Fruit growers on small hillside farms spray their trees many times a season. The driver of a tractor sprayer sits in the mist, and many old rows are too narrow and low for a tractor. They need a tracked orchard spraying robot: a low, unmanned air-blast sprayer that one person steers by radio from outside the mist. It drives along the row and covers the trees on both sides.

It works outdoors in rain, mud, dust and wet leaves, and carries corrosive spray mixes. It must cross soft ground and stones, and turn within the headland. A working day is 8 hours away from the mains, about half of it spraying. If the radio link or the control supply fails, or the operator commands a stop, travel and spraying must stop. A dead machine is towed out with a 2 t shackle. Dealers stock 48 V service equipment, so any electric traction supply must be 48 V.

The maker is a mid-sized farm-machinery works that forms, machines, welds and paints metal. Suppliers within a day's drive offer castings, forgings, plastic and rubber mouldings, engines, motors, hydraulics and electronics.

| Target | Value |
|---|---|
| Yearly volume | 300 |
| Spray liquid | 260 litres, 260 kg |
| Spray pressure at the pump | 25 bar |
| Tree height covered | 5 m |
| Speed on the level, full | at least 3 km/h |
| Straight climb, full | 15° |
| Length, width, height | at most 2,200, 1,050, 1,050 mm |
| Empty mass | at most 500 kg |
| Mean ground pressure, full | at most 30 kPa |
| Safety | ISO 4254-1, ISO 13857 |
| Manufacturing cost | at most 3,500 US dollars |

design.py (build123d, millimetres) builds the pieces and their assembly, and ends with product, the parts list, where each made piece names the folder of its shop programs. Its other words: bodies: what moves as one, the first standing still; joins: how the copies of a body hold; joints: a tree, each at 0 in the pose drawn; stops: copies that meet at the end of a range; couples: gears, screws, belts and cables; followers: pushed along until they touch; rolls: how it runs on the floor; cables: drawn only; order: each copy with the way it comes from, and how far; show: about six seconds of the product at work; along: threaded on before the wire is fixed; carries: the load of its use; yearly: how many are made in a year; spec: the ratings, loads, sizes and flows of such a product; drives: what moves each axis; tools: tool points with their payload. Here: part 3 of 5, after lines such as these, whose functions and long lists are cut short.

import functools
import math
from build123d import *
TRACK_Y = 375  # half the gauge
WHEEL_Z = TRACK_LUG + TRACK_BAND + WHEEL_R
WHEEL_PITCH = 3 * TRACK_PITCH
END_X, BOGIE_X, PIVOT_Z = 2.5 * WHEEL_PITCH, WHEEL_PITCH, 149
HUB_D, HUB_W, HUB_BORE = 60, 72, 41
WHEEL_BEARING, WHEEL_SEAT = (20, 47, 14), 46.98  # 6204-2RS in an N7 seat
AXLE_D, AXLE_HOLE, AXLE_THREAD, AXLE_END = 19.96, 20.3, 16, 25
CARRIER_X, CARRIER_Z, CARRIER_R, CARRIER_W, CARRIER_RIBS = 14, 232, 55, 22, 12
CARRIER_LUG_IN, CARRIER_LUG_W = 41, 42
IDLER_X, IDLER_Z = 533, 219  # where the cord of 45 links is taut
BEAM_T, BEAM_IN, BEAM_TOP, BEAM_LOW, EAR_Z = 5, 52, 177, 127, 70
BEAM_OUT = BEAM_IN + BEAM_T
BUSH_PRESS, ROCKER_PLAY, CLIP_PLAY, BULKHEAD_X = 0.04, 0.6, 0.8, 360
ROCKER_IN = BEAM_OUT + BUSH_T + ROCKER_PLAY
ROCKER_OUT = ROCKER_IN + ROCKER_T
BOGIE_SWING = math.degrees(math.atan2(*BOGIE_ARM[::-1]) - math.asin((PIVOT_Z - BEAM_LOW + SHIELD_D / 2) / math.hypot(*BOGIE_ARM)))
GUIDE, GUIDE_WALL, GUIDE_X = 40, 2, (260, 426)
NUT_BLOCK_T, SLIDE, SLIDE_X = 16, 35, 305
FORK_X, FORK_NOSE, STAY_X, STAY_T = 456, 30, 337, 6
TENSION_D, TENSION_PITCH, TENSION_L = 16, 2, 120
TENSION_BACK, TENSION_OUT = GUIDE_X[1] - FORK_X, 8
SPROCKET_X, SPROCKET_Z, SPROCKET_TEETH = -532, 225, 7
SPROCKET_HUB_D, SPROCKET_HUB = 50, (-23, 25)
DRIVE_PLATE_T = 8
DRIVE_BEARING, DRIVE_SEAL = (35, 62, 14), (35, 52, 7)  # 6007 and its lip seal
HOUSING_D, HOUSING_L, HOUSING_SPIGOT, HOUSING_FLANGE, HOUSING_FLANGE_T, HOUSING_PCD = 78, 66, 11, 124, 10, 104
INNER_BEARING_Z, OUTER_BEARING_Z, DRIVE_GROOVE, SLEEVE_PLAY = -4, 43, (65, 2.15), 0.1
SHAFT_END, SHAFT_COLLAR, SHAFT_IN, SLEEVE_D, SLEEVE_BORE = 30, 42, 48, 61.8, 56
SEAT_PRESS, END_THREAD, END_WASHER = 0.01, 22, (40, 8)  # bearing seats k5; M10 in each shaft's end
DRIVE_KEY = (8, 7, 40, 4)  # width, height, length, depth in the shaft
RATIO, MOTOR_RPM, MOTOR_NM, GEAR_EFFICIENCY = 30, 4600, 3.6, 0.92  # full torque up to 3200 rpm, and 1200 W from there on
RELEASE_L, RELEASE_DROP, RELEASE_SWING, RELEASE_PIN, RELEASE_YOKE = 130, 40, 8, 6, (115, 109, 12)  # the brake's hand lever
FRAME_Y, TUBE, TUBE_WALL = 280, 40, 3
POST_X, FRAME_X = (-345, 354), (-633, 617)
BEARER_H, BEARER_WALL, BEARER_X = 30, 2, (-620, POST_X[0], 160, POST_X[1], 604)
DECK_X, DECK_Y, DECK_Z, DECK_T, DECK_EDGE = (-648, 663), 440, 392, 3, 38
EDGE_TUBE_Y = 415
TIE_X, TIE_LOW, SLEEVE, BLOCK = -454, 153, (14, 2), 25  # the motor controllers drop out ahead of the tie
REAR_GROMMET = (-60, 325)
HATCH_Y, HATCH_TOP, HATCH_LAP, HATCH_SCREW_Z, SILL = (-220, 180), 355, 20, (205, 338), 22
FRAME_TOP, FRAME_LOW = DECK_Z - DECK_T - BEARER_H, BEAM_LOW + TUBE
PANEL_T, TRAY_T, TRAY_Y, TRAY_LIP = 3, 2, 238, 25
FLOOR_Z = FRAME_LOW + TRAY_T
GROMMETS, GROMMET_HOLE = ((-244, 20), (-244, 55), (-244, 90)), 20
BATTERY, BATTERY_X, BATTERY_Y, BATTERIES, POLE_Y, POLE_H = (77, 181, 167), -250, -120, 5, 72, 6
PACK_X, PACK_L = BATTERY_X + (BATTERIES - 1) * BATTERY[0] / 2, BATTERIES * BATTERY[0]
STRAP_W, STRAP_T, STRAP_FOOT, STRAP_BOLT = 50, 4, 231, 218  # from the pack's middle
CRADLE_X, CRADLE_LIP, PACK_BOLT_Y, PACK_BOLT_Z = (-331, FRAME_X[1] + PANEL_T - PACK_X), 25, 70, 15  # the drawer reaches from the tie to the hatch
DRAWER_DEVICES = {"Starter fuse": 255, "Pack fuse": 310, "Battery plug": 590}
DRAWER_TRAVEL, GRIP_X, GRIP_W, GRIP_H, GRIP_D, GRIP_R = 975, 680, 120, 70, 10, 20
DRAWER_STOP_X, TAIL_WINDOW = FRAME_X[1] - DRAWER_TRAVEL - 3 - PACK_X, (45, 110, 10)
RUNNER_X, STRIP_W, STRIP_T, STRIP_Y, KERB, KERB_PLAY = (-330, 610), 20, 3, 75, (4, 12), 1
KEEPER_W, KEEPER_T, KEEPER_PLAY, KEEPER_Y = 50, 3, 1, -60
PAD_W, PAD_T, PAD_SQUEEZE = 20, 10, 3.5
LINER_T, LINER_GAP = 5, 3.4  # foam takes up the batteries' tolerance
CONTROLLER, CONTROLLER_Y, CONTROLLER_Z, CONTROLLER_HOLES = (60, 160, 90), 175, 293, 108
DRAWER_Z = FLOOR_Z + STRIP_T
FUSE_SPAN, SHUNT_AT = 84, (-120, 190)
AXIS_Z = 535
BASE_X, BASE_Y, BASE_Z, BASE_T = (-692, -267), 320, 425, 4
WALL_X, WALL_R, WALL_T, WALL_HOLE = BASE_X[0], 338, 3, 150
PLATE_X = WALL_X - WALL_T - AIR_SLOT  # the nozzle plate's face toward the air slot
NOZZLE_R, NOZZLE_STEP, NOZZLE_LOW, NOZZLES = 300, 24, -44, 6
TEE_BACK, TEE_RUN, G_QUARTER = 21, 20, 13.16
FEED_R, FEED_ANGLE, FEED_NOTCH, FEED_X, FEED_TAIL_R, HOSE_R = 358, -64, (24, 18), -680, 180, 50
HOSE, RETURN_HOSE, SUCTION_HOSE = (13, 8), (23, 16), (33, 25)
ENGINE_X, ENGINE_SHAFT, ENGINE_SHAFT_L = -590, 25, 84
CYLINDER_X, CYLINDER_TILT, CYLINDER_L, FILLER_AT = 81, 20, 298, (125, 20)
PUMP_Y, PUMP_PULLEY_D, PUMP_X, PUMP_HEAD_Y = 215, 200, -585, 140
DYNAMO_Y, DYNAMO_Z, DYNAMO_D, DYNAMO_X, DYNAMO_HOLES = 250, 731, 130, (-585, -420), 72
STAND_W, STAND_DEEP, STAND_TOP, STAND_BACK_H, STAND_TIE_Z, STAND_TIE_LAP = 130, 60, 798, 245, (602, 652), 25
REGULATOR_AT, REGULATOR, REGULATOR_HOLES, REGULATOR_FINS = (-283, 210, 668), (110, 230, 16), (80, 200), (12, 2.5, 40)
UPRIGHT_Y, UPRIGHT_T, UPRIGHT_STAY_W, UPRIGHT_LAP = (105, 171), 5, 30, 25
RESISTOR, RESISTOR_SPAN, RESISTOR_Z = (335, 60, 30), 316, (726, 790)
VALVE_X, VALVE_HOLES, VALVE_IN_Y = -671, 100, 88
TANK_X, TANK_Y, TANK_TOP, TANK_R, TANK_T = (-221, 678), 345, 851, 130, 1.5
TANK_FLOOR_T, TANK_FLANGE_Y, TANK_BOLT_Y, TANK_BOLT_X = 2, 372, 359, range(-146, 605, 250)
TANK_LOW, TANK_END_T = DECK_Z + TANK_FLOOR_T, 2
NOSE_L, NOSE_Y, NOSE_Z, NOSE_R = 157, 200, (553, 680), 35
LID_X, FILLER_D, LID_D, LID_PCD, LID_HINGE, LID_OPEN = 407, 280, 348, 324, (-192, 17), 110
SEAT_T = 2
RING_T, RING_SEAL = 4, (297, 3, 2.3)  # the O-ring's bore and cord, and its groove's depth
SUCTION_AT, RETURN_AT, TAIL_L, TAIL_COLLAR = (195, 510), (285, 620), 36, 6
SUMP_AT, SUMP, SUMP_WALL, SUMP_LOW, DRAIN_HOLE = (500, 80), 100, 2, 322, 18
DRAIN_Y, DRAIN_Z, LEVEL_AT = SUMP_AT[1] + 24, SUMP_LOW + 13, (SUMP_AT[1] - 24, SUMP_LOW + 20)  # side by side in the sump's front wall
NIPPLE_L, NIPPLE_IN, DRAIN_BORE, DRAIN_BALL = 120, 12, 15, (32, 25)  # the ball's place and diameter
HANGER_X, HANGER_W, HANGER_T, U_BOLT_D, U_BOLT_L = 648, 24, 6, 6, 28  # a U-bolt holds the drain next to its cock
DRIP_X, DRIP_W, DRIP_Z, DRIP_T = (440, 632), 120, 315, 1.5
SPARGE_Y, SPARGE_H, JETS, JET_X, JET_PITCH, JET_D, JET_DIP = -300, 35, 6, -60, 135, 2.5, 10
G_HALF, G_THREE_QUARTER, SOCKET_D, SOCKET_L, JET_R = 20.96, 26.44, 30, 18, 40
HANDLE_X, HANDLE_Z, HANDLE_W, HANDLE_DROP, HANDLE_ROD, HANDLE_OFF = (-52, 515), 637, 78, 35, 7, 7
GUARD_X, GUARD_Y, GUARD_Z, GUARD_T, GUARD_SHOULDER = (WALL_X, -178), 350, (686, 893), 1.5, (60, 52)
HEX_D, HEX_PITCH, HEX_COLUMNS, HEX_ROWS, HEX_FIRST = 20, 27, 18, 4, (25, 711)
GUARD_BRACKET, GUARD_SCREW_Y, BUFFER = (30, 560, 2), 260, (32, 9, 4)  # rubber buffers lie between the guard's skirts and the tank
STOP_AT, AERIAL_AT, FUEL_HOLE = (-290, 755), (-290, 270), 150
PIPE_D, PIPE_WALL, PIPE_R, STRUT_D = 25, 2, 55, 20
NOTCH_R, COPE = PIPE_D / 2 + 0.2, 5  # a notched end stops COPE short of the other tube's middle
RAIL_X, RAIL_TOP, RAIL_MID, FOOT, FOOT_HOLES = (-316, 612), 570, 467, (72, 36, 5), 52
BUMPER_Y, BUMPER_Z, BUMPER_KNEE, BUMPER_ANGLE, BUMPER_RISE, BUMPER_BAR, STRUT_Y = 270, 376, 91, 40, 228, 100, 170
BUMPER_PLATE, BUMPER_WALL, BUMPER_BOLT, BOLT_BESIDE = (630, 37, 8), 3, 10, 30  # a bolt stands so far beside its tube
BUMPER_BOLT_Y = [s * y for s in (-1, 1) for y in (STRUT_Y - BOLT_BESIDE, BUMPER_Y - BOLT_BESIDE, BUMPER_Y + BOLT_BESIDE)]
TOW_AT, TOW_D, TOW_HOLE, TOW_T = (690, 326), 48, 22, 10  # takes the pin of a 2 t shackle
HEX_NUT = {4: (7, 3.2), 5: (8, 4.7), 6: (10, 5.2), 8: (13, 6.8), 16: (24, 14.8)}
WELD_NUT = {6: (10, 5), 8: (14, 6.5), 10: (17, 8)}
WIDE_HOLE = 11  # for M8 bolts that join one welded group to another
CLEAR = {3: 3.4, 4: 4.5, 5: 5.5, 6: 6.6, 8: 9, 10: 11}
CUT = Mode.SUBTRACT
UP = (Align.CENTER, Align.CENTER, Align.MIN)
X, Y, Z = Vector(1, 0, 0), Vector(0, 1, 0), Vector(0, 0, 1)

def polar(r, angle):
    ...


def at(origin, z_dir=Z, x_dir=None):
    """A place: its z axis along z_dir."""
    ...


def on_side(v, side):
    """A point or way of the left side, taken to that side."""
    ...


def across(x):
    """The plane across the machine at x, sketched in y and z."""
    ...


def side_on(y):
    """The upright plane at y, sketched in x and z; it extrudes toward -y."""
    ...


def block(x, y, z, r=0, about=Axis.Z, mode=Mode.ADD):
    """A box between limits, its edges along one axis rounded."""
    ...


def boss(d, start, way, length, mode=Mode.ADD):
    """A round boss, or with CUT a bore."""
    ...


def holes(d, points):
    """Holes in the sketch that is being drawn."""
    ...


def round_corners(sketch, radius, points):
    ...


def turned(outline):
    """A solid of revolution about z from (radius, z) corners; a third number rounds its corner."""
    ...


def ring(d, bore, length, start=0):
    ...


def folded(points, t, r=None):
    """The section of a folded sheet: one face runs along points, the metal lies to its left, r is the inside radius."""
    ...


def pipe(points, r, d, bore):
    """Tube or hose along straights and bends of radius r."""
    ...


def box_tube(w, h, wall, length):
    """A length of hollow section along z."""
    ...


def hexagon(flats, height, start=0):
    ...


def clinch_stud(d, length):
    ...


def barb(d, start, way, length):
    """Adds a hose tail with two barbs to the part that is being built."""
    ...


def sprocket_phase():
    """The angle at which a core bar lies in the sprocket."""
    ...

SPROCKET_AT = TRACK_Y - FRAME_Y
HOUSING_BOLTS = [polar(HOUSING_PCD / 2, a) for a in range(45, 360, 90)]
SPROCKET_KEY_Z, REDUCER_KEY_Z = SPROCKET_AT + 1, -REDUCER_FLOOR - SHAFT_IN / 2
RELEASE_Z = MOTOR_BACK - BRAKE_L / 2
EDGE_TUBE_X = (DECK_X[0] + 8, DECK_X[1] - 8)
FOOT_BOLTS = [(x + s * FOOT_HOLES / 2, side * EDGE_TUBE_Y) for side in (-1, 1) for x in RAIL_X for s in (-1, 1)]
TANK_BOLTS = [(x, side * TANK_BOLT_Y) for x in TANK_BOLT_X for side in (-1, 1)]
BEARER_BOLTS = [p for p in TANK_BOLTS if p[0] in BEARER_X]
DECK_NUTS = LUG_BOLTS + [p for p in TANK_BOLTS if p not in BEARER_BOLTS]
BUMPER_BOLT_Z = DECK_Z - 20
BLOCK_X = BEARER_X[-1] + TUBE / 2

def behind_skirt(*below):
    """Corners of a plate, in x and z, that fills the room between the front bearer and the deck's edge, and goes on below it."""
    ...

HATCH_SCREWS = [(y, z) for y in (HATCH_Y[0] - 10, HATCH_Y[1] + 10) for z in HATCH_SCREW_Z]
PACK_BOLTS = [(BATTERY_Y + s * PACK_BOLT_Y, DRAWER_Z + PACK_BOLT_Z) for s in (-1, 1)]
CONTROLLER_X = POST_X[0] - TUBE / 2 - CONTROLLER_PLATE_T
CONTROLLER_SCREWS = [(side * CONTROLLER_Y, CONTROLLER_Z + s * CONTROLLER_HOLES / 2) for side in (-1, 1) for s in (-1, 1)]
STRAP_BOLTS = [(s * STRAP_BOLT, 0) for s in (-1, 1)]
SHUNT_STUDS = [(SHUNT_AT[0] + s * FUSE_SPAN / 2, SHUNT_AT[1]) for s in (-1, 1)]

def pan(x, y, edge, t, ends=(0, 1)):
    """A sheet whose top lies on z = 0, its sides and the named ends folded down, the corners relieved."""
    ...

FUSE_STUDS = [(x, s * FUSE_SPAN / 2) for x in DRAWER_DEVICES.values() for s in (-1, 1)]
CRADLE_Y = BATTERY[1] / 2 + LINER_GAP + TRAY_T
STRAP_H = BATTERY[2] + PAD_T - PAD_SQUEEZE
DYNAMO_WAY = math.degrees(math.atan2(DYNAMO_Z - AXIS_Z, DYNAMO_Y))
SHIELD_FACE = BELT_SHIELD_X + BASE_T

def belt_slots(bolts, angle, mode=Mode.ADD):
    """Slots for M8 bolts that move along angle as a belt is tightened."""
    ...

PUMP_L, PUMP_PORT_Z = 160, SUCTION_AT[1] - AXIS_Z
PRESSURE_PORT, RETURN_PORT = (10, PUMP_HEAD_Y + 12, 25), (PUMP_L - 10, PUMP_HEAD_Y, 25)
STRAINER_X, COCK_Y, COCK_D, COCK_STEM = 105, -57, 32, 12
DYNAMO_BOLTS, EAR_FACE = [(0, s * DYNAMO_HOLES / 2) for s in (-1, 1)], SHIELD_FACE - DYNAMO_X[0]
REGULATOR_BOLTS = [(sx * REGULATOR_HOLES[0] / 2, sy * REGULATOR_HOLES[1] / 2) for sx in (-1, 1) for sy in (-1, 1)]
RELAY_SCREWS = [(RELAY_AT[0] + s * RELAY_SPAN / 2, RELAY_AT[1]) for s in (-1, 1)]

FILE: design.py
def make_dynamo_stand():
    high, half = STAND_TOP - BASE_Z, STAND_W / 2
    with BuildPart() as stand:
        with BuildSketch():
            add(folded([(STAND_DEEP, half), (0, half), (0, -half), (STAND_DEEP, -half)], BASE_T))
        extrude(amount=high)
        with BuildSketch(across(0)):
            belt_slots([(y, DYNAMO_Z - BASE_Z + z) for y, z in DYNAMO_BOLTS], DYNAMO_WAY)
        extrude(amount=BASE_T, mode=CUT)
    return stand.part


def make_stand_back():  # closes the stand's channel, so that the belt's pull cannot twist it
    with BuildPart() as back:
        with BuildSketch():
            Rectangle(STAND_W - 2 * BASE_T, STAND_BACK_H, align=(Align.CENTER, Align.MIN))
            holes(20, [(0, 0)])  # drain
        extrude(amount=PANEL_T)
    return back.part


def make_stand_tie():  # joins the stand to the belt shield over the pump, so that the generator cannot nod
    with BuildPart() as tie:
        Box(DYNAMO_X[1] + STAND_TIE_LAP - SHIELD_FACE, STAND_TIE_Z[1] - STAND_TIE_Z[0], BASE_T, align=Align.MIN)
    return tie.part

def make_regulator_bracket():
    """An upright whose leg clears the suction hose, with a stay folded back into the top of the generator's stand."""
    (x, y, z), (width, height, _), (near, far), t = REGULATOR_AT, REGULATOR, UPRIGHT_Y, UPRIGHT_T
    right, left, low, top = y - width / 2, y + width / 2, z - height / 2, z + height / 2
    corners = [(far, low), (left, low), (left, top), (right, top), (near, low)]
    with BuildPart() as bracket:
        with BuildSketch(across(0)) as outline:
            Polygon((near, BASE_Z), (far, BASE_Z), *corners, align=None)
            round_corners(outline, 8, corners)
            with Locations((y, z)):
                RectangleRounded(width - 60, height - 70, 15, mode=CUT)
                holes(CLEAR[6], REGULATOR_BOLTS)
            holes(4, RELAY_SCREWS)
        extrude(amount=t)
        with BuildSketch(side_on(DYNAMO_Y - STAND_W / 2 + BASE_T + UPRIGHT_STAY_W)):
            add(folded([(t, top - 1), (t, STAND_TOP), (DYNAMO_X[1] + STAND_DEEP - UPRIGHT_LAP - x, STAND_TOP)], t))
        extrude(amount=UPRIGHT_STAY_W)
    return bracket.part


def make_regulator():
    """Its upright fins, 0.25 m2, stand beside the engine's air intake: the bridge's 90 W warm it by 36 K."""
    (width, height, base), (fins, t, deep) = REGULATOR, REGULATOR_FINS
    with BuildPart() as regulator:
        Box(*REGULATOR, align=UP)
        with Locations((0, 0, base)), GridLocations((width - t) / (fins - 1), 1, fins, 1):
            Box(t, height, deep, align=UP)
        for x, y in REGULATOR_BOLTS:
            boss(6, (x, y, 0), Z, base - 2, CUT)
    return regulator.part


def make_brake_resistor():
    length, width, h = RESISTOR
    with BuildPart() as resistor:
        with BuildSketch(across(0)):
            Polygon((-width / 2, 0), (width / 2, 0), (width / 2 - 5, h), (5 - width / 2, h), align=None)
        extrude(amount=RESISTOR_SPAN / 2 - 10, both=True)
        block((-length / 2, length / 2), (-20, 20), (0, 3), 4)
        with GridLocations(RESISTOR_SPAN, 1, 2, 1):
            Hole(3.9)
    return resistor.part


VALVE_H, VALVE_Y, GALLERY_Z = 44, (-78, VALVE_IN_Y + 10), -28
VALVE_AT = Vector(VALVE_X, 0, BASE_Z - BASE_T)
VALVE_IN = Vector(FEED_X, VALVE_IN_Y, BASE_Z + 6)
FEED_WAY = Vector(0, *polar(1, FEED_ANGLE))
VALVE_OUT = Vector(FEED_X, 0, AXIS_Z) + FEED_WAY * FEED_TAIL_R


def make_section_valves():
    """Two solenoid valves in one block that hangs under the base: in from above at the left end, out below each end."""
    inlet, outlet = VALVE_IN - VALVE_AT, VALVE_OUT - VALVE_AT
    neck = (outlet.Z - GALLERY_Z) / FEED_WAY.Z
    root = outlet - FEED_WAY * neck
    with BuildPart() as valves:
        block((-17, 17), VALVE_Y, (-VALVE_H, 0), 3)
        boss(12, (inlet.X, inlet.Y, 0), Z, inlet.Z)
        barb(HOSE[1], inlet, Z, 22)
        boss(30, (0, VALVE_Y[0], -20), -Y, 60)  # the two coils
        for s in (-1, 1):
            boss(14, on_side(root, s), on_side(FEED_WAY, s), neck)
            barb(HOSE[1], on_side(outlet, s), on_side(FEED_WAY, s), 22)
            boss(6, on_side(root, s), on_side(FEED_WAY, s), neck + 22, CUT)
            boss(6, (0, s * VALVE_HOLES / 2, 0), -Z, 14, CUT)
        boss(8, (inlet.X, -root.Y - 4, GALLERY_Z), Y, root.Y + inlet.Y + 8, CUT)
        boss(6, (inlet.X, inlet.Y, GALLERY_Z), Z, inlet.Z - GALLERY_Z + 22, CUT)
    return valves.part


# ---- Nozzles, bought; z runs forward from the nozzle plate's inner face, x points outward

def make_nozzle():
    """Roll-over nozzle: anti-drip valve, and a head with two tips. At 25 bar the twelve pass 15 of the pump's 35 l/min."""
    with BuildPart() as nozzle:
        boss(G_QUARTER, (0, 0, -13), Z, 13)
        add(hexagon(19, 6))
        boss(15, (0, 0, 6), Z, 58)
        boss(19, (-12, 0, 24), X, 28)
        add(hexagon(21, 10, 16).moved(at((0, 0, 24), X)))
        boss(24, (0, 0, 42), Z, 18)
        boss(14, (-26, 0, 51), X, 52)
        for way in (X, -X):
            add(hexagon(19, 11, 24).moved(at((0, 0, 51), way)))
            boss(11, (0, 0, 51), way, 38)
        boss(6, (0, 0, -13), Z, 66, CUT)
        boss(5, (0, 0, 51), X, 34, CUT)
        boss(0.8, (0, 0, 51), X, 38, CUT)
    return nozzle.part


def hose_fitting(ways):
    """A tee or elbow with a G1/4 union nut, and a barb and crimp sleeve on each run."""
    with BuildPart() as fitting:
        add(hexagon(17, 8, -WALL_T - 8))
        boss(16, (0, 0, -WALL_T - 8), -Z, TEE_BACK - WALL_T - 1)
        for way in ways:
            boss(13, (0, 0, -TEE_BACK), way, TEE_RUN - 3)
            boss(HOSE[0] + 2, Vector(0, 0, -TEE_BACK) + way * (TEE_RUN - 3), way, 23)
            for step in (4, 10, 16):  # the crimp's three grooves
                add(ring(HOSE[0] + 3, HOSE[0] + 1.2, 1.5, TEE_RUN + step).moved(at((0, 0, -TEE_BACK), way)), mode=CUT)
            add(ring(HOSE[0], HOSE[1], 20, TEE_RUN).moved(at((0, 0, -TEE_BACK), way)), mode=CUT)
        for way in ways:
            boss(6, (0, 0, -TEE_BACK), way, TEE_RUN + 20, CUT)
        boss(G_QUARTER, (0, 0, -WALL_T), -Z, 11.5, CUT)
        boss(7, (0, 0, -WALL_T), -Z, TEE_BACK + 1, CUT)
    return fitting.part


def on_ring(angle, along=0):
    """A point on the run of the tee at that angle, in the machine's frame, on the left side."""
    (y, z), (dy, dz) = polar(NOZZLE_R, angle), polar(along, angle + 90)
    return Vector(PLATE_X - TEE_BACK, y + dy, AXIS_Z + z + dz)


def make_link_hose():
    half = NOZZLE_R * math.tan(math.radians(NOZZLE_STEP / 2))
    points = [on_ring(0, TEE_RUN), on_ring(0, half), on_ring(NOZZLE_STEP, -TEE_RUN)]
    return pipe([p - Vector(PLATE_X, 0, AXIS_Z) for p in points], 100, *HOSE)


PUMP_AT = Vector(PUMP_X, PUMP_Y, AXIS_Z)
STRAINER_AT = PUMP_AT + Vector(PUMP_L - 10, PUMP_HEAD_Y, PUMP_PORT_Z)


def feed_hose(side):
    under = Vector(FEED_X, 0, AXIS_Z) + FEED_WAY * FEED_R
    points = [on_ring(NOZZLE_LOW, -TEE_RUN), on_ring(NOZZLE_LOW, -54), Vector(PLATE_X - TEE_BACK, under.Y, under.Z), under, VALVE_OUT + FEED_WAY * 2]
    return pipe([on_side(p, side) for p in points], HOSE_R, *HOSE)


def make_pressure_hose():
    start = PUMP_AT + Vector(PRESSURE_PORT) - X * 2
    return pipe([start, (FEED_X, start.Y, start.Z), (FEED_X, VALVE_IN_Y, start.Z), VALVE_IN + Z * 2], HOSE_R, *HOSE)


def make_return_hose():
    start = PUMP_AT + Vector(RETURN_PORT)
    return pipe([start, start + X * 64, (TANK_X[0] - 74, *RETURN_AT), (TANK_X[0] - TAIL_COLLAR, *RETURN_AT)], 78, *RETURN_HOSE)


def make_suction_hose():  # its convolutions, which let it follow the pump along its slots, are left out
    end = STRAINER_AT + Vector(STRAINER_X, -82, 0)
    return pipe([(TANK_X[0] - TAIL_COLLAR, *SUCTION_AT), (end.X, *SUCTION_AT), end], 48, *SUCTION_HOSE)


# ---- Tank; z = 0 is the top of its floor

TANK_L, TANK_H = TANK_X[1] - TANK_X[0], TANK_TOP - TANK_LOW
LID_SCREWS = [polar(LID_PCD / 2, a) for a in range(30, 360, 60)]


def make_tank_shell():
    with BuildPart() as shell:
        with BuildSketch(across(TANK_X[0])):
            add(folded([(TANK_Y, 0), (TANK_Y, TANK_H), (-TANK_Y, TANK_H), (-TANK_Y, 0)], TANK_T, TANK_R - TANK_T))
        extrude(amount=TANK_L)
        with Locations((LID_X, 0)):
            Hole(FILLER_D / 2)
    return shell.part


def make_tank_floor():
    with BuildPart() as floor:
        with BuildSketch() as outline:
            with Locations((sum(TANK_X) / 2, 0)):
                Rectangle(TANK_L, 2 * TANK_FLANGE_Y)
            fillet(outline.vertices(), 15)
            holes(WIDE_HOLE, TANK_BOLTS)
            with Locations(SUMP_AT):
                RectangleRounded(SUMP - 2 * SUMP_WALL, SUMP - 2 * SUMP_WALL, SUMP_WALL, mode=CUT)
        extrude(amount=TANK_FLOOR_T)
    return floor.part


SUMP_PORTS = [(SUMP / 2, y - SUMP_AT[1], z - SUMP_LOW) for y, z in ((DRAIN_Y, DRAIN_Z), LEVEL_AT)]
HANGER_Y, U_BOLT_R = DRAIN_Y + G_HALF / 2 + HANGER_T, (G_HALF + U_BOLT_D) / 2


def make_sump():  # the pump draws from it, the level switch watches it on any slope, and the drain leaves it
    with BuildPart() as sump:
        add(box_tube(SUMP, SUMP, SUMP_WALL, DECK_Z - SUMP_LOW))
        for port in SUMP_PORTS:
            boss(DRAIN_HOLE, port, -X, SUMP_WALL, CUT)
    return sump.part


def make_sump_floor():
    with BuildPart() as floor:
        with BuildSketch():
            RectangleRounded(SUMP, SUMP, 2 * SUMP_WALL)
        extrude(amount=TANK_FLOOR_T)
    return floor.part


def make_drip_pan():
    """It lies under the sump and both its joints, and leads a weep past the electrics and out through the hatch."""
    t, half, high = DRIP_T, DRIP_W / 2, FRAME_TOP - DRIP_Z
    with BuildPart() as drip:
        add(pan(DRIP_X, half, high, t, ends=(0,)).mirror(Plane.XY))
        block((DRIP_X[0], DRIP_X[0] + t), (t + 0.3 - half, half - t - 0.3), (2 * t + 2, high))
        for s in (-1, 1):  # the walls meet at the two corners; seams and reliefs are welded shut before coating
            block((DRIP_X[0] + t + 0.3, DRIP_X[1]), sorted((s * half, s * (half - t))), (2 * t + 2, high))
    return drip.part


def make_drain_hanger():
    left, right, low = HANGER_X - HANGER_W / 2, HANGER_X + HANGER_W / 2, DRAIN_Z - 26
    with BuildPart() as hanger:
        with BuildSketch() as outline:
            Polygon(*behind_skirt((left, HATCH_TOP), (left, low), (right, low)), align=None)
            round_corners(outline, 6, [(left, low), (right, low)])
            with Locations(*[(HANGER_X, DRAIN_Z + s * U_BOLT_R) for s in (-1, 1)]):
                SlotCenterToCenter(4, CLEAR[U_BOLT_D], rotation=90, mode=CUT)
        extrude(amount=HANGER_T)
    return hanger.part


def make_u_bolt():  # the pipe lies along y, and the legs point to +z
    with BuildPart() as bolt:
        with BuildSketch(), Locations((U_BOLT_R, 0)):
            Circle(U_BOLT_D / 2)
        revolve(axis=Axis.Y, revolution_arc=180)
        for s in (-1, 1):
            add(clinch_stud(U_BOLT_D, U_BOLT_L).moved(Pos(s * U_BOLT_R, 0)))
    return bolt.part


def make_drain_cock():
    """Ball bib cock. It stands ahead of the tracks, and its spout points down into a bucket. The origin is the mouth of its thread."""
    (x, ball), spout = DRAIN_BALL, [(50, 0, 0), (76, 0, 0), (76, 0, -44)]
    with BuildPart() as cock:
        add(hexagon(27, 16).moved(at((0, 0, 0), X)))
        boss(ball + 8, (16, 0, 0), X, spout[0][0] - 16)
        boss(COCK_STEM + 6, (x, 0, 0), Z, ball / 2 + 8)
        add(pipe(spout, 20, DRAIN_BORE + 5, DRAIN_BORE))
        boss(G_HALF, (0, 0, 0), X, 15, CUT)
        boss(DRAIN_BORE, (0, 0, 0), X, spout[0][0], CUT)
        with Locations((x, 0, 0)):
            Sphere(ball / 2 + 0.05, mode=CUT)
        boss(COCK_STEM + 0.1, (x, 0, 0), Z, 30, CUT)
    return cock.part


def tank_section():
    with BuildSketch() as section:
        Rectangle(2 * (TANK_Y - TANK_T), TANK_H - TANK_T, align=(Align.CENTER, Align.MIN))
        fillet(section.vertices().group_by(Axis.Y)[-1], TANK_R - TANK_T)
    return section.sketch


def make_tank_rear_wall():
    with BuildPart() as wall:
        with BuildSketch():
            add(tank_section())
            for d, (y, z) in ((SUCTION_HOSE[1] + 0.2, SUCTION_AT), (RETURN_HOSE[1] + 0.2, RETURN_AT)):
                holes(d, [(y, z - TANK_LOW)])
        extrude(amount=TANK_END_T)
    return wall.part


def make_tank_front_wall():
    with BuildPart() as wall:
        extrude(tank_section(), amount=TANK_END_T)
    return wall.part


def make_tank_baffle():
    with BuildPart() as baffle:
        with BuildSketch():
            add(tank_section())
            holes(130, [(y, 0) for y in (-200, 0, 200)] + [(0, TANK_H)])
            holes(90, [(y, 230) for y in (-200, 0, 200)])
            with Locations((SPARGE_Y, 0)):  # it straddles the sparge pipe
                SlotCenterToCenter(2 * SPARGE_H, RETURN_HOSE[1] + 0.4, rotation=90, mode=CUT)
        extrude(amount=TANK_T)
    return baffle.part


def nose_rim(x, half, low, high, r):
    """Corners of the nose's section from the bottom left over the top to the bottom right; each shoulder is two facets."""
    left = [Vector(x, half, low)] + [Vector(x, half - r + polar(r, a)[0], high - r + polar(r, a)[1]) for a in (0, 45, 90)]
    return left + [Vector(x, -p.Y, p.Z) for p in left[::-1]]


NOSE_ROOT = nose_rim(0, TANK_Y - TANK_T, TANK_T, TANK_H - TANK_T, TANK_R - TANK_T)
NOSE_TIP = nose_rim(NOSE_L - TANK_T, NOSE_Y, NOSE_Z[0] - TANK_LOW, NOSE_Z[1] - TANK_LOW, NOSE_R)


def nose_sheet(facets):
    """Neighbouring facets of the nose, folded from one sheet that lies outside them."""
    with BuildPart() as form:
        add(Solid(Shell([Face(Wire.make_polygon(corners)) for corners in (NOSE_ROOT, NOSE_TIP, *map(nose_facet, range(len(NOSE_TIP))))])))
        folds = [[p for p in a if any((p - q).length < 1e-6 for q in b)] for a, b in zip(facets, facets[1:])]
        creases = [min(form.edges(), key=lambda e: (e.center() - (a + b) / 2).length) for a, b in folds]
        fillet(creases, 2 * TANK_T)
    skin = [min(form.faces(), key=lambda f: (f.center() - sum(c, Vector()) / len(c)).length) for c in facets + folds]
    with BuildPart() as sheet:
        for face in skin:
            thicken(face, TANK_T)
    return sheet.part


def nose_facet(k):
    return [NOSE_ROOT[k], NOSE_ROOT[k - 1], NOSE_TIP[k - 1], NOSE_TIP[k]]


def make_nose_centre():
    return nose_sheet([nose_facet(4), NOSE_TIP, nose_facet(0)])


def make_nose_cheek_left():
    with BuildPart() as cheek:
        add(nose_sheet([nose_facet(k) for k in (1, 2, 3)]))
        for k, corner in ((1, NOSE_TIP[0]), (3, NOSE_TIP[3])):  # room for the centre's two folds
            normal = Face(Wire.make_polygon(nose_facet(k))).normal_at()
            boss(4 * TANK_T, corner - normal * 5, normal, 10, CUT)
    return cheek.part


def make_nose_cheek_right():
    return mirror(make_nose_cheek_left(), Plane.XZ)


def suction_path():
    """Down to the floor, along it through the baffle, and into the sump."""
    x, y, floor = SUMP_AT[0] + 20 - TANK_X[0], SUMP_AT[1] - SUCTION_AT[0], TANK_LOW + SUCTION_HOSE[1] / 2 - SUCTION_AT[1]
    return [(0, 0, 0), (70, 0, 0), (220, 0, floor), (x, y, floor), (x, y, SUMP_LOW + 8 - SUCTION_AT[1])]


def jet_path():
    """Across the tank and down, then along its floor to the front wall, which shuts its end."""
    y, z = SPARGE_Y - RETURN_AT[0], TANK_LOW + SPARGE_H - RETURN_AT[1]
    return [(0, 0, 0), (80, 0, 0), (80, y, z), (TANK_L - TANK_END_T, y, z)]


JET_WAY = Vector(0, *polar(1, -JET_DIP))
JET_PLACES = [Vector(JET_X + k * JET_PITCH - TANK_X[0], *jet_path()[-1][1:]) for k in range(JETS)]


def make_suction_pipe():
    return pipe(suction_path(), PIPE_R, SUCTION_HOSE[1], SUCTION_HOSE[1] - 2 * PIPE_WALL)


def make_jet_pipe():  # stirs the mix with the pump's relief flow: 20 l/min leave its jets at 11 m/s
    with BuildPart() as sparge:
        add(pipe(jet_path(), JET_R, RETURN_HOSE[1], RETURN_HOSE[1] - 2 * PIPE_WALL))
        for place in JET_PLACES:
            boss(JET_D, place, JET_WAY, RETURN_HOSE[1], CUT)
    return sparge.part


def hose_tail(d):  # welded on the tank's wall over the end of a pipe; the hose's clamp sits behind its barbs
    with BuildPart() as tail:
        Cylinder(d / 2 + 3, TAIL_COLLAR, align=UP)
        barb(d, (0, 0, 0), Z, TAIL_L)
        Hole(d / 2 - PIPE_WALL)
    return tail.part


def make_tank_socket():  # G1/2, for the drain and the level switch
    return ring(SOCKET_D, G_HALF, SOCKET_L)


def make_level_switch():
    with BuildPart() as switch:
        add(hexagon(27, 8))
        boss(G_HALF, (0, 0, 0), -Z, 14)
        boss(15, (0, 0, 0), -Z, 86)  # stem and float
    return switch.part


def threaded_ring(flats, bore, height):
    with BuildPart() as locknut:
        add(hexagon(flats, height))
        Hole(bore / 2)
    return locknut.part


def make_filler_seat():  # keeps the sheet flat under the lid ring's seal, and carries its studs
    return ring(LID_D - 4, FILLER_D, SEAT_T)


def make_lid_ring():
    r, (bore, cord, deep) = FILLER_D / 2, RING_SEAL
    groove = [(bore / 2 - 0.3, 0), (bore / 2 - 0.3, deep), (bore / 2 + cord + 0.7, deep), (bore / 2 + cord + 0.7, 0)]
    with BuildPart() as collar:
        add(turned([(r - 4, -8), (r - 0.5, -8), (r - 0.5, 0), *groove, (LID_D / 2, 0), (LID_D / 2, RING_T),
                    (r + 14, RING_T), (r + 12, 13), (r + 2, 13), (r + 2, 6), (r - 4, 6)]))
        block((LID_HINGE[0] - 10, -LID_D / 2 + 6), (-28, 28), (0, RING_T))
        block((LID_HINGE[0] - 10, LID_HINGE[0] + 10), (-28, 28), (0, LID_HINGE[1] + 7), 6, Axis.Y)
        boss(8, (LID_HINGE[0], -46, LID_HINGE[1]), Y, 92)
        for x, y in LID_SCREWS:
            boss(CLEAR[5], (x, y, 0), Z, RING_T, CUT)
            boss(7.5, (x, y, 0), Z, 1.3, CUT)  # room for the stud's flange
    return collar.part


def make_ring_seal():
    bore, cord, _ = RING_SEAL
    with BuildPart() as seal:
        Torus((bore + cord) / 2, cord / 2)
    return seal.part


def make_lid():  # its seal, breather and quarter-turn lock are left out
    r = LID_D / 2 - 2
    with BuildPart() as lid:
        with BuildSketch(Plane.XZ):
            with BuildLine():
                Polyline((50, 30), (42, 37), (0, 37), (0, 33), (40, 33), (48, 26), (FILLER_D / 2 + 2, 16),
                         (FILLER_D / 2 + 2, 13), (r - 3, 13), (r - 3, 8), (r, 8), (r, 15))
                ThreePointArc((r, 15), (120, 24), (50, 30))
            make_face()
        revolve(axis=Axis.Z)
        block((-70, -20), (-44, 44), (28, 34), 4)
    return lid.part


def make_lid_arm():
    pin = LID_HINGE[0]
    with BuildPart() as arm:
        with BuildSketch(side_on(44)):
            Polygon((pin - 11, 11), (pin + 14, 9), (-70, 17), (-70, 33), (pin + 8, 32), (pin - 11, 22), align=None)
            holes(8.2, [LID_HINGE])
        extrude(amount=88)
        block((pin - 20, pin + 20), (-29, 29), (0, 40), mode=CUT)
        for s in (-1, 1):  # an eye round each end of the pin
            add(ring(13, 8.2, 2).moved(at((pin, 44 * s, LID_HINGE[1]), Y * s)))
        add(turned([(0, 0), (LID_D / 2 - 3, 0), (LID_D / 2 - 3, 14), (50, 28), (0, 28)]), mode=CUT)
        add(make_lid(), mode=CUT)
    return arm.part


def make_basket():  # its mesh is drawn as a plain wall
    r = FILLER_D / 2
    return turned([(0, -150), (r - 30, -150), (r - 5, 6), (r + 1.5, 6), (r + 1.5, 9), (r - 7.5, 9), (r - 32, -148), (0, -148)])


def make_handle_plate():
    """z stands out from the tank's side, y points up, the origin lies under the hinge."""
    with BuildPart() as plate:
        block((-43, 43), (-32, 19), (0, 2), 4)
        boss(HANDLE_ROD + 4.4, (-30, 0, HANDLE_OFF), X, 60)
        boss(HANDLE_ROD + 0.4, (-30, 0, HANDLE_OFF), X, 60, CUT)
        with Locations(*[(x, y, 2) for x in (-27, 27) for y in (-20, 13)]):  # spot welds
            Cylinder(3, 0.8, align=UP)
    return plate.part


def make_handle_bail():
    with BuildPart() as bail:
        with BuildLine(Plane.XY.offset(HANDLE_OFF)) as path:
            FilletPolyline((-HANDLE_W / 2, 0), (HANDLE_W / 2, 0), (HANDLE_W / 2, -HANDLE_DROP), (-HANDLE_W / 2, -HANDLE_DROP), radius=8, close=True)
        with BuildSketch(across(0)):
            with Locations((0, HANDLE_OFF)):
                Circle(HANDLE_ROD / 2)
        sweep(path=path.wire())
    return bail.part


# ---- Guard, rails and bumper

GUARD_BRACKET_X = (WALL_X, TANK_X[0] + 6)
GUARD_SCREWS = [(x + 18, s * GUARD_SCREW_Y) for x in GUARD_BRACKET_X for s in (-1, 1)]


def make_guard():
    (low, top), (inset, drop) = GUARD_Z, GUARD_SHOULDER
    spot = lambda column, row: (GUARD_X[0] + HEX_FIRST[0] + column * HEX_PITCH, HEX_FIRST[1] + row * HEX_PITCH)
    grid = [spot(c, r) for c in range(HEX_COLUMNS) for r in range(HEX_ROWS)]
    with BuildPart() as guard:
        with BuildSketch(across(GUARD_X[0])):
            add(folded([(GUARD_Y, low), (GUARD_Y, top - drop), (GUARD_Y - inset, top), (inset - GUARD_Y, top), (-GUARD_Y, top - drop), (-GUARD_Y, low)],
                       GUARD_T, 3))
        extrude(amount=GUARD_X[1] - GUARD_X[0])
        with BuildSketch(side_on(GUARD_T - GUARD_Y)):
            with Locations(*grid):
                RegularPolygon(HEX_D / 2, 6)
            with Locations(spot(3, 1)):  # window for the exhaust
                Rectangle(4 * HEX_PITCH, 2 * HEX_PITCH + HEX_D * math.cos(math.pi / 6))
        extrude(amount=GUARD_T, mode=CUT)
        with BuildSketch(side_on(GUARD_Y)):
            with Locations(*[p for p in grid if math.dist(p, STOP_AT) > 40]):
                RegularPolygon(HEX_D / 2, 6)
            with Locations(STOP_AT):
                Circle(22.3 / 2)
        extrude(amount=GUARD_T, mode=CUT)
        with BuildSketch(Plane.XY.offset(top)):
            with Locations(*GUARD_SCREWS):
                Circle(CLEAR[6] / 2)
            with Locations((ENGINE_X + FILLER_AT[0], FILLER_AT[1])):  # to reach the fuel cap
                Circle(FUEL_HOLE / 2)
            with Locations(AERIAL_AT):
                Circle(CLEAR[6] / 2)
        extrude(amount=-GUARD_T, mode=CUT)
    return guard.part


def make_guard_bracket():  # of steel on the deflector wall, of stainless steel on the tank
    (w, length, t), h = GUARD_BRACKET, GUARD_Z[1] - GUARD_T - TANK_TOP
    with BuildPart() as bracket:
        with BuildSketch(side_on(length / 2)):
            add(folded([(w, h), (0, h), (0, 0), (w, 0)], t))
        extrude(amount=length)
        for s in (-1, 1):
            boss(8.7, (18, s * GUARD_SCREW_Y, h), -Z, t, CUT)
    return bracket.part


RAIL_L, RAIL_LOW = RAIL_X[1] - RAIL_X[0], DECK_Z + FOOT[2]


def rail_path():
    return [(0, 0, 0), (0, 0, RAIL_TOP - RAIL_LOW), (RAIL_L, 0, RAIL_TOP - RAIL_LOW), (RAIL_L, 0, 0)]


def make_rail_hoop():
    return pipe(rail_path(), PIPE_R, PIPE_D, PIPE_D - 2 * PIPE_WALL)


def notched_tube(centres):
    """A tube along x, notched at both ends to sit between two upright tubes."""
    with BuildPart() as tube:
        add(ring(PIPE_D, PIPE_D - 2 * PIPE_WALL, centres - 2 * COPE, COPE).moved(at((0, 0, 0), X)))
        with Locations((0, 0), (centres, 0)):
            Hole(NOTCH_R)
    return tube.part


def make_rail_bar():
    return notched_tube(RAIL_L)


def make_rail_foot():
    with BuildPart() as foot:
        with BuildSketch():
            RectangleRounded(*FOOT[:2], 6)
            holes(CLEAR[8], [(-FOOT_HOLES / 2, 0), (FOOT_HOLES / 2, 0)])
            holes(6, [(0, 0)])  # drains the tube
        extrude(amount=FOOT[2])
    return foot.part


BUMPER_WAY = Vector(polar(1, BUMPER_ANGLE)[0], 0, polar(1, BUMPER_ANGLE)[1])


def bumper_path():
    side = [Vector(0, 0, 0), X * BUMPER_KNEE, X * BUMPER_KNEE + BUMPER_WAY * BUMPER_RISE]
    return [p - Y * BUMPER_Y for p in side] + [p + Y * BUMPER_Y for p in side[::-1]]


def strut_path():
    return [Vector(0, 0, 0), X * BUMPER_KNEE, X * BUMPER_KNEE + BUMPER_WAY * (BUMPER_BAR - PIPE_D / 2)]


def make_bumper_hoop():
    return pipe(bumper_path(), PIPE_R, PIPE_D, PIPE_D - 2 * BUMPER_WALL)


def make_bumper_bar():
    return notched_tube(2 * BUMPER_Y)


def make_bumper_strut():
    return pipe(strut_path(), PIPE_R, STRUT_D, STRUT_D - 2 * BUMPER_WALL)


def make_bumper_plate():
    with BuildPart() as plate:
        with BuildSketch():
            RectangleRounded(*BUMPER_PLATE[:2], 6)
            holes(CLEAR[BUMPER_BOLT] + 1, [(y, BUMPER_BOLT_Z - (DECK_Z - 1 - BUMPER_PLATE[1] / 2)) for y in BUMPER_BOLT_Y])
        extrude(amount=BUMPER_PLATE[2])
    return plate.part


# ---- The machine, in the order in which it is put together

PLACES, BODIES, JOINS, JOINTS, STOPS, COUPLES, FOLLOWERS = {}, {"frame": []}, [], [], [], [], []
SIDES = {"right": -1, "left": 1}


def fit(name, *places, body=None):
    """Places copies of a piece, and gives their names."""
    known = PLACES.setdefault(name, [])
    names = [f"{name}-{len(known) + k + 1}" for k in range(len(places))]
    known.extend(places)
    if body:
        BODIES.setdefault(body, []).extend(names)
    return names


def put(names, way=None, travel=60, **more):
    """A step of assembly: these copies come in from that way."""
    return {"put": names, **({"from": list(way), "travel": travel} if way is not None else {}), **more}


def bring(names, *moves):
    """A step whose way in has corners; the moves lead from the copies' place outward."""
    return {"put": names, "path": [list(move) for move in moves]}


def aside(name, steps, *moves):
    """A group that is built on the bench and then brought in."""
    return [{"group": name, "steps": steps}, bring(["@" + name], *moves)]


def join(kind, names, *others):
    JOINS.extend([a, b, kind] for a in names for b in others)


def hinge(name, on, point, axis, **more):
    JOINTS.append({"name": name, "type": "hinge", "on": on, "moves": name, "at": list(point), "axis": list(axis), **more})


def bolted(name, points, way, grip, bolts_from=None, nuts_from=None):
    """Bolts whose heads bear at points and face that way, each with a nut behind the grip; where the straight way is shut, they come from one side."""
    bolts = fit(name + " bolt", *[at(p, way) for p in points])
    nuts = fit(name + " nut", *[at(Vector(p) - way * grip, -way) for p in points])
    return [bring(bolts, *bolts_from or [way * (grip + 30)]), bring(nuts, *nuts_from or [way * -18])]


def fixed_nuts(name, kind, places, on):
    """Weld nuts, clinch nuts or studs, fixed to a piece from the side to which they point."""
    nuts = fit(name, *places)
    join(kind, nuts, *on)
    return put(nuts, Plane(places[0]).z_dir, 15)


def push_grommets(name, places, into):
    grommets = fit(name, *places)
    join("snap", grommets, *into)
    return [put([copy], Plane(place).z_dir, 12) for copy, place in zip(grommets, places)]


def on_axis(x, y=0, z=AXIS_Z):
    """A place whose z runs forward, with x to the left and y up."""
    return at((x, y, z), X, Y)


def weld_track_frame(side):
    y = side * TRACK_Y
    beam = fit("Track beam", Pos(0, y, 0))
    bosses = fit("Pivot boss", *[at((x, y - BEAM_IN, PIVOT_Z), Y) for x in (-BOGIE_X, BOGIE_X)])
    lugs = fit("Carrier lug", *[side_on(y + v).location * Pos(CARRIER_X, CARRIER_Z) for v in (-CARRIER_LUG_IN, CARRIER_LUG_IN + BEAM_T)])
    stays = fit("Tensioner stay", *[side_on(y + v).location * Pos(STAY_X, BEAM_TOP) for v in (-GUIDE / 2, GUIDE / 2 + STAY_T)])
    guide = fit("Tensioner guide", on_axis(GUIDE_X[0], y, IDLER_Z))
    block = fit("Tensioner nut block", on_axis(GUIDE_X[0] - NUT_BLOCK_T, y, IDLER_Z))
    bulkheads = fit("Beam bulkhead", *[on_axis(x - BEAM_T / 2, y, BEAM_LOW) for x in (-BULKHEAD_X, BULKHEAD_X)])
    join("weld", bosses + bulkheads + lugs + stays, *beam)
    join("weld", stays + block, *guide)
    return beam, [put(beam), put(bosses + bulkheads, -Z, 110), put(lugs, Z), put(stays, Z), put(guide, Z), put(block, -X)]

def weld_chassis():
    (right, right_steps), (left, left_steps) = weld_track_frame(-1), weld_track_frame(1)
    cross = fit("Cross tube", *[at((x, BEAM_OUT - TRACK_Y, BEAM_LOW + TUBE / 2), Y) for x in (POST_X[0], 0, POST_X[1])])
    tray, shelf = fit("Tray", Pos(0, 0, FRAME_LOW)), fit("Controller plate", on_axis(CONTROLLER_X, 0, 0))
    posts = fit("Post", *[Pos(x, s * (FRAME_Y - TUBE / 2), FRAME_LOW) for x in POST_X for s in (-1, 1)])
    bearers = fit("Bearer", *[at((x, TUBE / 2 - EDGE_TUBE_Y, FRAME_TOP + BEARER_H / 2), Y) for x in BEARER_X])
    edges = fit("Edge tube", *[at((EDGE_TUBE_X[0], s * EDGE_TUBE_Y, FRAME_TOP + BEARER_H / 2), X, Z) for s in (-1, 1)])
    plates = fit("Drive plate", *[side_on(y).location * Pos(SPROCKET_X, SPROCKET_Z) for y in (DRIVE_PLATE_T - FRAME_Y, FRAME_Y)])
    tie = fit("Drive tie", at((TIE_X, DRIVE_PLATE_T - FRAME_Y, TIE_LOW + TUBE / 2), Y))
    rear, front = fit("Rear panel", on_axis(FRAME_X[0] - PANEL_T, 0, FRAME_LOW)), fit("Front panel", on_axis(FRAME_X[1], 0, 0))
    sleeves, inserts = fit("Crush sleeve", *[Pos(*p, FRAME_TOP) for p in FOOT_BOLTS]), fit("Bearer insert", *[Pos(*p, FRAME_TOP) for p in BEARER_BOLTS])
    blocks = fit("Bumper block", *[on_axis(BLOCK_X, y, BUMPER_BOLT_Z) for y in BUMPER_BOLT_Y])
    guides = fit("Drawer guide", *[on_axis(RUNNER_X[0], BATTERY_Y + s * (CRADLE_Y + KERB_PLAY + KERB[0] / 2), FLOOR_Z + KERB[1] / 2) for s in (-1, 1)])
    keeper = fit("Drawer keeper", Pos(PACK_X + CRADLE_X[0] - KEEPER_T - KEEPER_PLAY, KEEPER_Y, FLOOR_Z))
    eye, hanger = fit("Tow eye", side_on(TOW_T / 2).location), fit("Drain hanger", side_on(HANGER_Y).location)
    drip = fit("Drip pan", Pos(0, SUMP_AT[1], DRIP_Z))
    deck = fit("Deck", Pos(0, 0, DECK_Z))
    join("weld", deck, *bearers, *edges)  # stitch welds, 40 in every 150
    join("weld", guides, *tray)
    join("weld", keeper, *tie)
    join("weld", eye + hanger, bearers[-1], *deck)
    join("weld", cross, *right, *left, *tray)
    for k, post in enumerate(posts):
        join("weld", [post], cross[2 * (k // 2)], bearers[1 + 2 * (k // 2)])
    join("weld", bearers, *edges)
    for k, plate in enumerate(plates):
        join("weld", [plate], posts[k], bearers[0], *rear, *tie)
        join("weld", sleeves[4 * k:4 * k + 4], edges[k])
        join("weld", inserts[2 * k:2 * k + 2], bearers[3 + k])
    join("weld", rear, bearers[0])
    join("weld", front, bearers[-1], *tray)
    join("weld", blocks + drip, bearers[-1])
    join("weld", shelf, *posts[:2])
    nuts = fixed_nuts("Weld nut M6", "weld", [at((FRAME_X[1], y, z), -X) for y, z in HATCH_SCREWS], front)
    deck_nuts = fixed_nuts("Weld nut M8", "weld", [at((x, y, DECK_Z - DECK_T), -Z) for x, y in DECK_NUTS], deck)
    studs = fit("Fuse stud", *[Pos(*p, FRAME_LOW) for p in SHUNT_STUDS])
    join("press", studs, *tray)
    return [*right_steps, put(cross, Y), *aside("left track frame", left_steps, Y * 80), put(posts, Z),
            *aside("tray", [put(tray), put(studs, -Z, 20), put(guides, Z)], Z * 220), put(shelf, -X), put(bearers[1:4], Z),
            put(plates, -X), put(tie, -Z), put(keeper, Z), put(bearers[:1], Z), put(edges[:1], -Y), put(edges[1:], Y), put(bearers[4:], Z),
            put(sleeves + inserts, Z, 40), put(drip, -Z), put(blocks + eye + hanger, X),
            put(rear, -X), *aside("front panel", [put(front), nuts], X * 80), *aside("deck", [put(deck), deck_nuts], Z * 60),
            *push_grommets("Grommet", [Pos(x, y, DECK_Z) for x, y in GROMMETS], deck),
            *push_grommets("Grommet", [at((FRAME_X[0] - PANEL_T, *REAR_GROMMET), -X)], rear)]


def hang_wheel(name, piece, x, z, side, on, kind, outer, *way_in):
    """A wheel on two bearings and a through axle between side plates."""
    place, out = at((x, side * TRACK_Y, z), Y * side), Y * side
    seats = [place * Pos(0, 0, v) for v in (HUB_W / 2 - WHEEL_BEARING[2], -HUB_W / 2)]
    body = on if on != "frame" else None
    wheel, outers = fit(piece, place, body=name), fit("Wheel bearing outer ring", *seats, body=name)
    inners = fit("Wheel bearing inner ring", *seats, body=body)
    middle = fit("Hub spacer", place * Pos(0, 0, WHEEL_BEARING[2] - HUB_W / 2), body=body)
    ends = [place, place * Rot(180, 0, 0)]
    spacers = fit(kind + " spacer", *[end * Pos(0, 0, HUB_W / 2) for end in ends], body=body)
    shaft = fit(kind + " axle", place, body=body)
    washers = fit("Axle washer", *[end * Pos(0, 0, outer) for end in ends], body=body)
    nuts = fit("Axle nut", *[end * Pos(0, 0, outer + 3) for end in ends], body=body)
    join("press", outers, *wheel)
    hinge(name, on, place.position, Y)
    COUPLES.append({"follows": name, "drive": name.split()[0] + " sprocket",
                    "between": [wheel[0], f"Sprocket-{1 + (side > 0)}"], "belt": f"Track-{1 + (side > 0)}"})
    bench = [put(wheel), put([outers[0], inners[0]], out, 30), put(middle, -out, 80),
             put([outers[1], inners[1]], -out, 30), put(spacers[:1], out, 30), put(spacers[1:], -out, 30)]
    return [*aside(name, bench, *way_in), put(shaft, out, 2 * (outer + AXLE_END)), put(washers[:1], out, 28),
            put(washers[1:], -out, 28), put(nuts[:1], out, 25), put(nuts[1:], -out, 25)]


def fit_running_gear(name, side):
    y, out, beam, steps = side * TRACK_Y, Y * side, f"Track beam-{1 + (side > 0)}", []
    for end, x in (("rear", -BOGIE_X), ("front", BOGIE_X)):
        bogie, pivot = f"{name} {end} bogie", at((x, y, PIVOT_Z), out)
        bushes = fit("Pivot bush", pivot * Pos(0, 0, BEAM_OUT), pivot * Rot(180, 0, 0) * Pos(0, 0, BEAM_OUT))
        rockers = fit("Rocker", *[side_on(y + v).location * Pos(x, PIVOT_Z) for v in (-ROCKER_IN, ROCKER_OUT)], body=bogie)
        pin, clip = fit("Pivot pin", pivot, body=bogie), fit("Pivot circlip", pivot * Pos(0, 0, -ROCKER_OUT - CLIP_PLAY - 1.05), body=bogie)
        join("press", bushes, beam)
        join("snap", clip, *pin)
        # Ground and track set a bogie's angle, between its two stops
        hinge(bogie, "frame", pivot.position, Y, range=[-BOGIE_SWING, BOGIE_SWING], holds_by="load")
        steps += [put(bushes[:1], out, 20), put(bushes[1:], -out, 20), put(rockers, -Z, 110), put(pin, out, 150), put(clip, -out, 10)]
        for k in (1, 2):
            steps += hang_wheel(f"{name} {end} road wheel {k}", "Road wheel", x + (k - 1.5) * WHEEL_PITCH,
                                WHEEL_Z, side, bogie, "Bogie", ROCKER_OUT, Z * -150)
            STOPS.append({"joint": bogie, "at": BOGIE_SWING * (3 - 2 * k), "between": [f"Bogie spacer-{len(PLACES['Bogie spacer'])}", beam]})
    for end, x in (("rear", -END_X), ("front", END_X)):
        steps += hang_wheel(f"{name} {end} wheel", "End wheel", x, WHEEL_Z, side, "frame", "Wheel", BEAM_OUT, Z * -150)
    steps += hang_wheel(f"{name} carrier roller", "Carrier roller", CARRIER_X, CARRIER_Z, side, "frame",
                        "Carrier", CARRIER_LUG_IN + BEAM_T, Z * 55 - X * 85, out * 200)

    fork, screw, lock = (f"{name} {part}" for part in ("tensioner", "tension screw", "lock nut"))
    slide = fit("Tensioner slide", on_axis(SLIDE_X, y, IDLER_Z), body=fork)
    arms = fit("Idler fork", Pos(IDLER_X, y, IDLER_Z), body=fork)
    bolt = fit("Tension screw", at((SLIDE_X - TENSION_L, y, IDLER_Z), -X), body=screw)
    locknut = fit("Tension lock nut", at((GUIDE_X[0] - NUT_BLOCK_T, y, IDLER_Z), -X), body=lock)
    yoke = fit("Fork yoke", on_axis(FORK_X + BEAM_T, y, IDLER_Z), body=fork)
    join("weld", slide + yoke, *arms)
    turn, seat = 360 / TENSION_PITCH, GUIDE_X[0] - NUT_BLOCK_T
    axis = {"at": [SLIDE_X, y, IDLER_Z], "axis": [1, 0, 0]}
    JOINTS.append({"name": screw, "type": "screw", "pitch": TENSION_PITCH, "on": "frame", "moves": screw, **axis,
                   "range": [turn * (seat - SLIDE_X - 20), turn * TENSION_OUT], "after": {lock: -turn * TENSION_OUT}, "comes_out": True})
    JOINTS.append({"name": lock, "type": "screw", "pitch": TENSION_PITCH, "on": screw, "moves": lock,
                   **axis, "range": [turn * (SLIDE_X - TENSION_L + HEX_NUT[TENSION_D][1] - seat), 0]})
    JOINTS.append({"name": fork, "type": "slide", "on": "frame", "moves": fork, **axis, "range": [TENSION_BACK, TENSION_OUT]})
    FOLLOWERS.append({"joint": fork, "between": [slide[0], bolt[0]], "pushed": True})
    steps += aside(fork, [put(slide), put(arms, X), put(yoke, X, 110)], X * 200) + aside(screw, [put(bolt), put(locknut, X, 90)], X * -66)
    return steps + hang_wheel(f"{name} idler", "Carrier roller", IDLER_X, IDLER_Z, side, fork, "Wheel", BEAM_OUT, X * 150)


def fit_drive(name, side):
    out, sprocket, motor, release = Y * side, f"{name} sprocket", f"{name} motor", f"{name} brake release"
    origin = Vector(SPROCKET_X, side * FRAME_Y, SPROCKET_Z)
    fixed, turning = at(origin, out), at(origin, out, (polar(1, sprocket_phase())[0], 0, polar(1, sprocket_phase())[1]))
    aim = fixed * Rot(0, 0, 180 - side * RELEASE_DROP)  # the lever ends under the rear panel
    brake = fit("Motor brake", aim) + fit("Brake lever", aim, body=release)
    unit = [*fit("Reducer case", fixed), *fit("Reducer output", turning, body=sprocket),
            *fit("Motor stator", fixed), *fit("Motor rotor", fixed, body=motor), *brake]
    housing, shaft = fit("Axle housing", fixed), fit("Drive shaft", turning, body=sprocket)
    seats = [fixed * Pos(0, 0, z) for z in (INNER_BEARING_Z, OUTER_BEARING_Z)]
    inners, outers = fit("Drive bearing inner ring", *seats, body=sprocket), fit("Drive bearing outer ring", *seats)
    sleeve, seal = fit("Bearing sleeve", seats[0] * Pos(0, 0, DRIVE_BEARING[2])), fit("Shaft seal", fixed * Pos(0, 0, HOUSING_L - 1 - DRIVE_SEAL[2]))
    keys = fit("Drive key", *[turning * at((SHAFT_END / 2 - DRIVE_KEY[3], 0, z), X, Z) for z in (REDUCER_KEY_Z, SPROCKET_KEY_Z)], body=sprocket)
    clip = fit("Drive circlip", seats[0] * Pos(0, 0, -2.05))
    bolts = fit("Housing screw", *[fixed * Pos(*p, HOUSING_FLANGE_T) for p in HOUSING_BOLTS])
    wheel = fit("Sprocket", turning * Pos(0, 0, SPROCKET_AT), body=sprocket)
    washer = fit("End washer", turning * Pos(0, 0, SPROCKET_AT + SPROCKET_HUB[1]), body=sprocket)
    bolt = fit("End bolt", turning * Pos(0, 0, SPROCKET_AT + SPROCKET_HUB[1] + END_WASHER[1]), body=sprocket)
    join("press", inners, *shaft)
    join("press", seal, *housing)
    join("snap", clip, *housing)
    hinge(sprocket, "frame", origin, Y)
    hinge(motor, "frame", origin, Y)
    hinge(release, "frame", origin + out * RELEASE_Z, Plane(aim).y_dir, range=[0, RELEASE_SWING], holds_by=brake)
    COUPLES.append({"follows": motor, "drive": sprocket, "ratio": RATIO, "between": [unit[3], unit[1]], "unit": True})
    radial = Plane(turning).x_dir
    cartridge = [put(shaft), put([inners[0], outers[0]], -out, 70), put(sleeve, out, 130),
                 put([inners[1], outers[1]], out, 90), put(housing, out, 140), put(clip, -out, 70), put(seal, out, 70), put(keys, radial, 15)]
    return [bring(unit, X * -16, Z * -200), *aside(f"{name} axle", cartridge, out * 70),
            put(bolts, out, 70), put(wheel, out, 60), put(washer, out, 20), put(bolt, out, 35)]


def fit_controllers():
    """Each controller is pushed up from below, between the tie and the cross tube, and is held by one screw that is reached the same way."""
    trim = fit("Edge trim", on_axis(CONTROLLER_X, 0, CONTROLLER_Z))  # a strip, pushed on round the window; its butt joint is not drawn
    hangers = fit("Controller hanger", *[at((CONTROLLER_X, y, z), -X) for y, z in CONTROLLER_SCREWS if z > CONTROLLER_Z])
    screws = fit("Controller screw", *[at((CONTROLLER_X - 3, y, z), -X) for y, z in CONTROLLER_SCREWS if z < CONTROLLER_Z])
    return [put(trim, in_place="wound"), bring(hangers, X * -30, Z * -250),
            put(fit("Motor controller", *[at((CONTROLLER_X, s * CONTROLLER_Y, CONTROLLER_Z), -X, -Y) for s in (-1, 1)]), -Z, 250),
            bring(screws, X * -30, Z * -150)]


def from_below(name, points):
    return put(fit(name, *[at((x, y, FRAME_LOW), -Z) for x, y in points]), -Z, 25)


def fit_batteries():
    """Four batteries in series and the starter's battery, strapped in their drawer."""
    origin = Pos(PACK_X, BATTERY_Y, DRAWER_Z)
    floor = origin * Pos(0, 0, TRAY_T)
    strips = fit("Slide strip", *[Pos(sum(RUNNER_X) / 2, BATTERY_Y + s * STRIP_Y, FLOOR_Z) for s in (-1, 1)])
    cradle, strap, pad = fit("Battery cradle", origin), fit("Battery strap", floor), fit("Battery pad", floor * Pos(0, 0, STRAP_H - PAD_T))
    grip = fit("Drawer grip", floor * Pos(GRIP_X, 0))
    studs = fit("Fuse stud", *[origin * Pos(*p) for p in FUSE_STUDS]) + fit("Strap stud", *[origin * Pos(*p) for p in STRAP_BOLTS])
    sides = fit("Side liner", *[floor * at((0, s * (BATTERY[1] / 2 + LINER_GAP), TRAY_T + 1 + PAD_W / 2), Y * -s) for s in (-1, 1)])
    ends = fit("End liner", *[floor * at((s * (PACK_L / 2 + LINER_GAP), 0, STRAP_H / 2), X * -s, Z) for s in (-1, 1)])
    join("press", studs, *cradle)
    join("weld", grip, *cradle)
    join("glue", pad + ends, *strap)
    join("glue", sides, *cradle)
    join("glue", strips, "Tray-1")
    stop = origin * at((DRAWER_STOP_X, TRAY_T - CRADLE_Y, PACK_BOLT_Z), Y)
    pack = [put(cradle), put(grip, Z), fixed_nuts("Weld nut M6", "weld", [at((FACE_X - TRAY_T, *p), -X) for p in PACK_BOLTS], cradle),
            fixed_nuts("Weld nut M6", "weld", [stop], cradle), put(studs, -Z, 20), put(sides, Z, 30),
            *[put(fit(name, floor * Pos(x, 0) * Rot(0, 0, 90)), Z, 40) for name, x in DRAWER_DEVICES.items()],
            put(fit("Fuse nut", *[floor * Pos(*p, 3) for p in FUSE_STUDS]), Z, 40),
            *[put(fit("Battery", Pos(BATTERY_X + k * BATTERY[0], BATTERY_Y, DRAWER_Z + TRAY_T)), Z, 40) for k in range(BATTERIES)],
            *aside("battery strap", [put(strap), put(pad, -Z, 20), put(ends, Y, 50)], Z * 190),
            put(fit("Strap nut", *[floor * Pos(*p, STRAP_T) for p in STRAP_BOLTS]), Z, 30)]
    shunt = [bring(fit("Shunt", Pos(*SHUNT_AT, FLOOR_Z)), Z * 30, Y * -100, X * 850),
             bring(fit("Fuse nut", *[Pos(*p, FLOOR_Z + 3) for p in SHUNT_STUDS]), Z * 50, Y * -100, X * 850)]
    return [*shunt, bring(strips, Z * 5, X * 1000), *aside("battery pack", pack, X * 1020),
            bring(fit("Drawer stop", stop * Pos(0, 0, WELD_NUT[6][1])), Y * 22, Z * 25, Y * 200, X * 1050)]
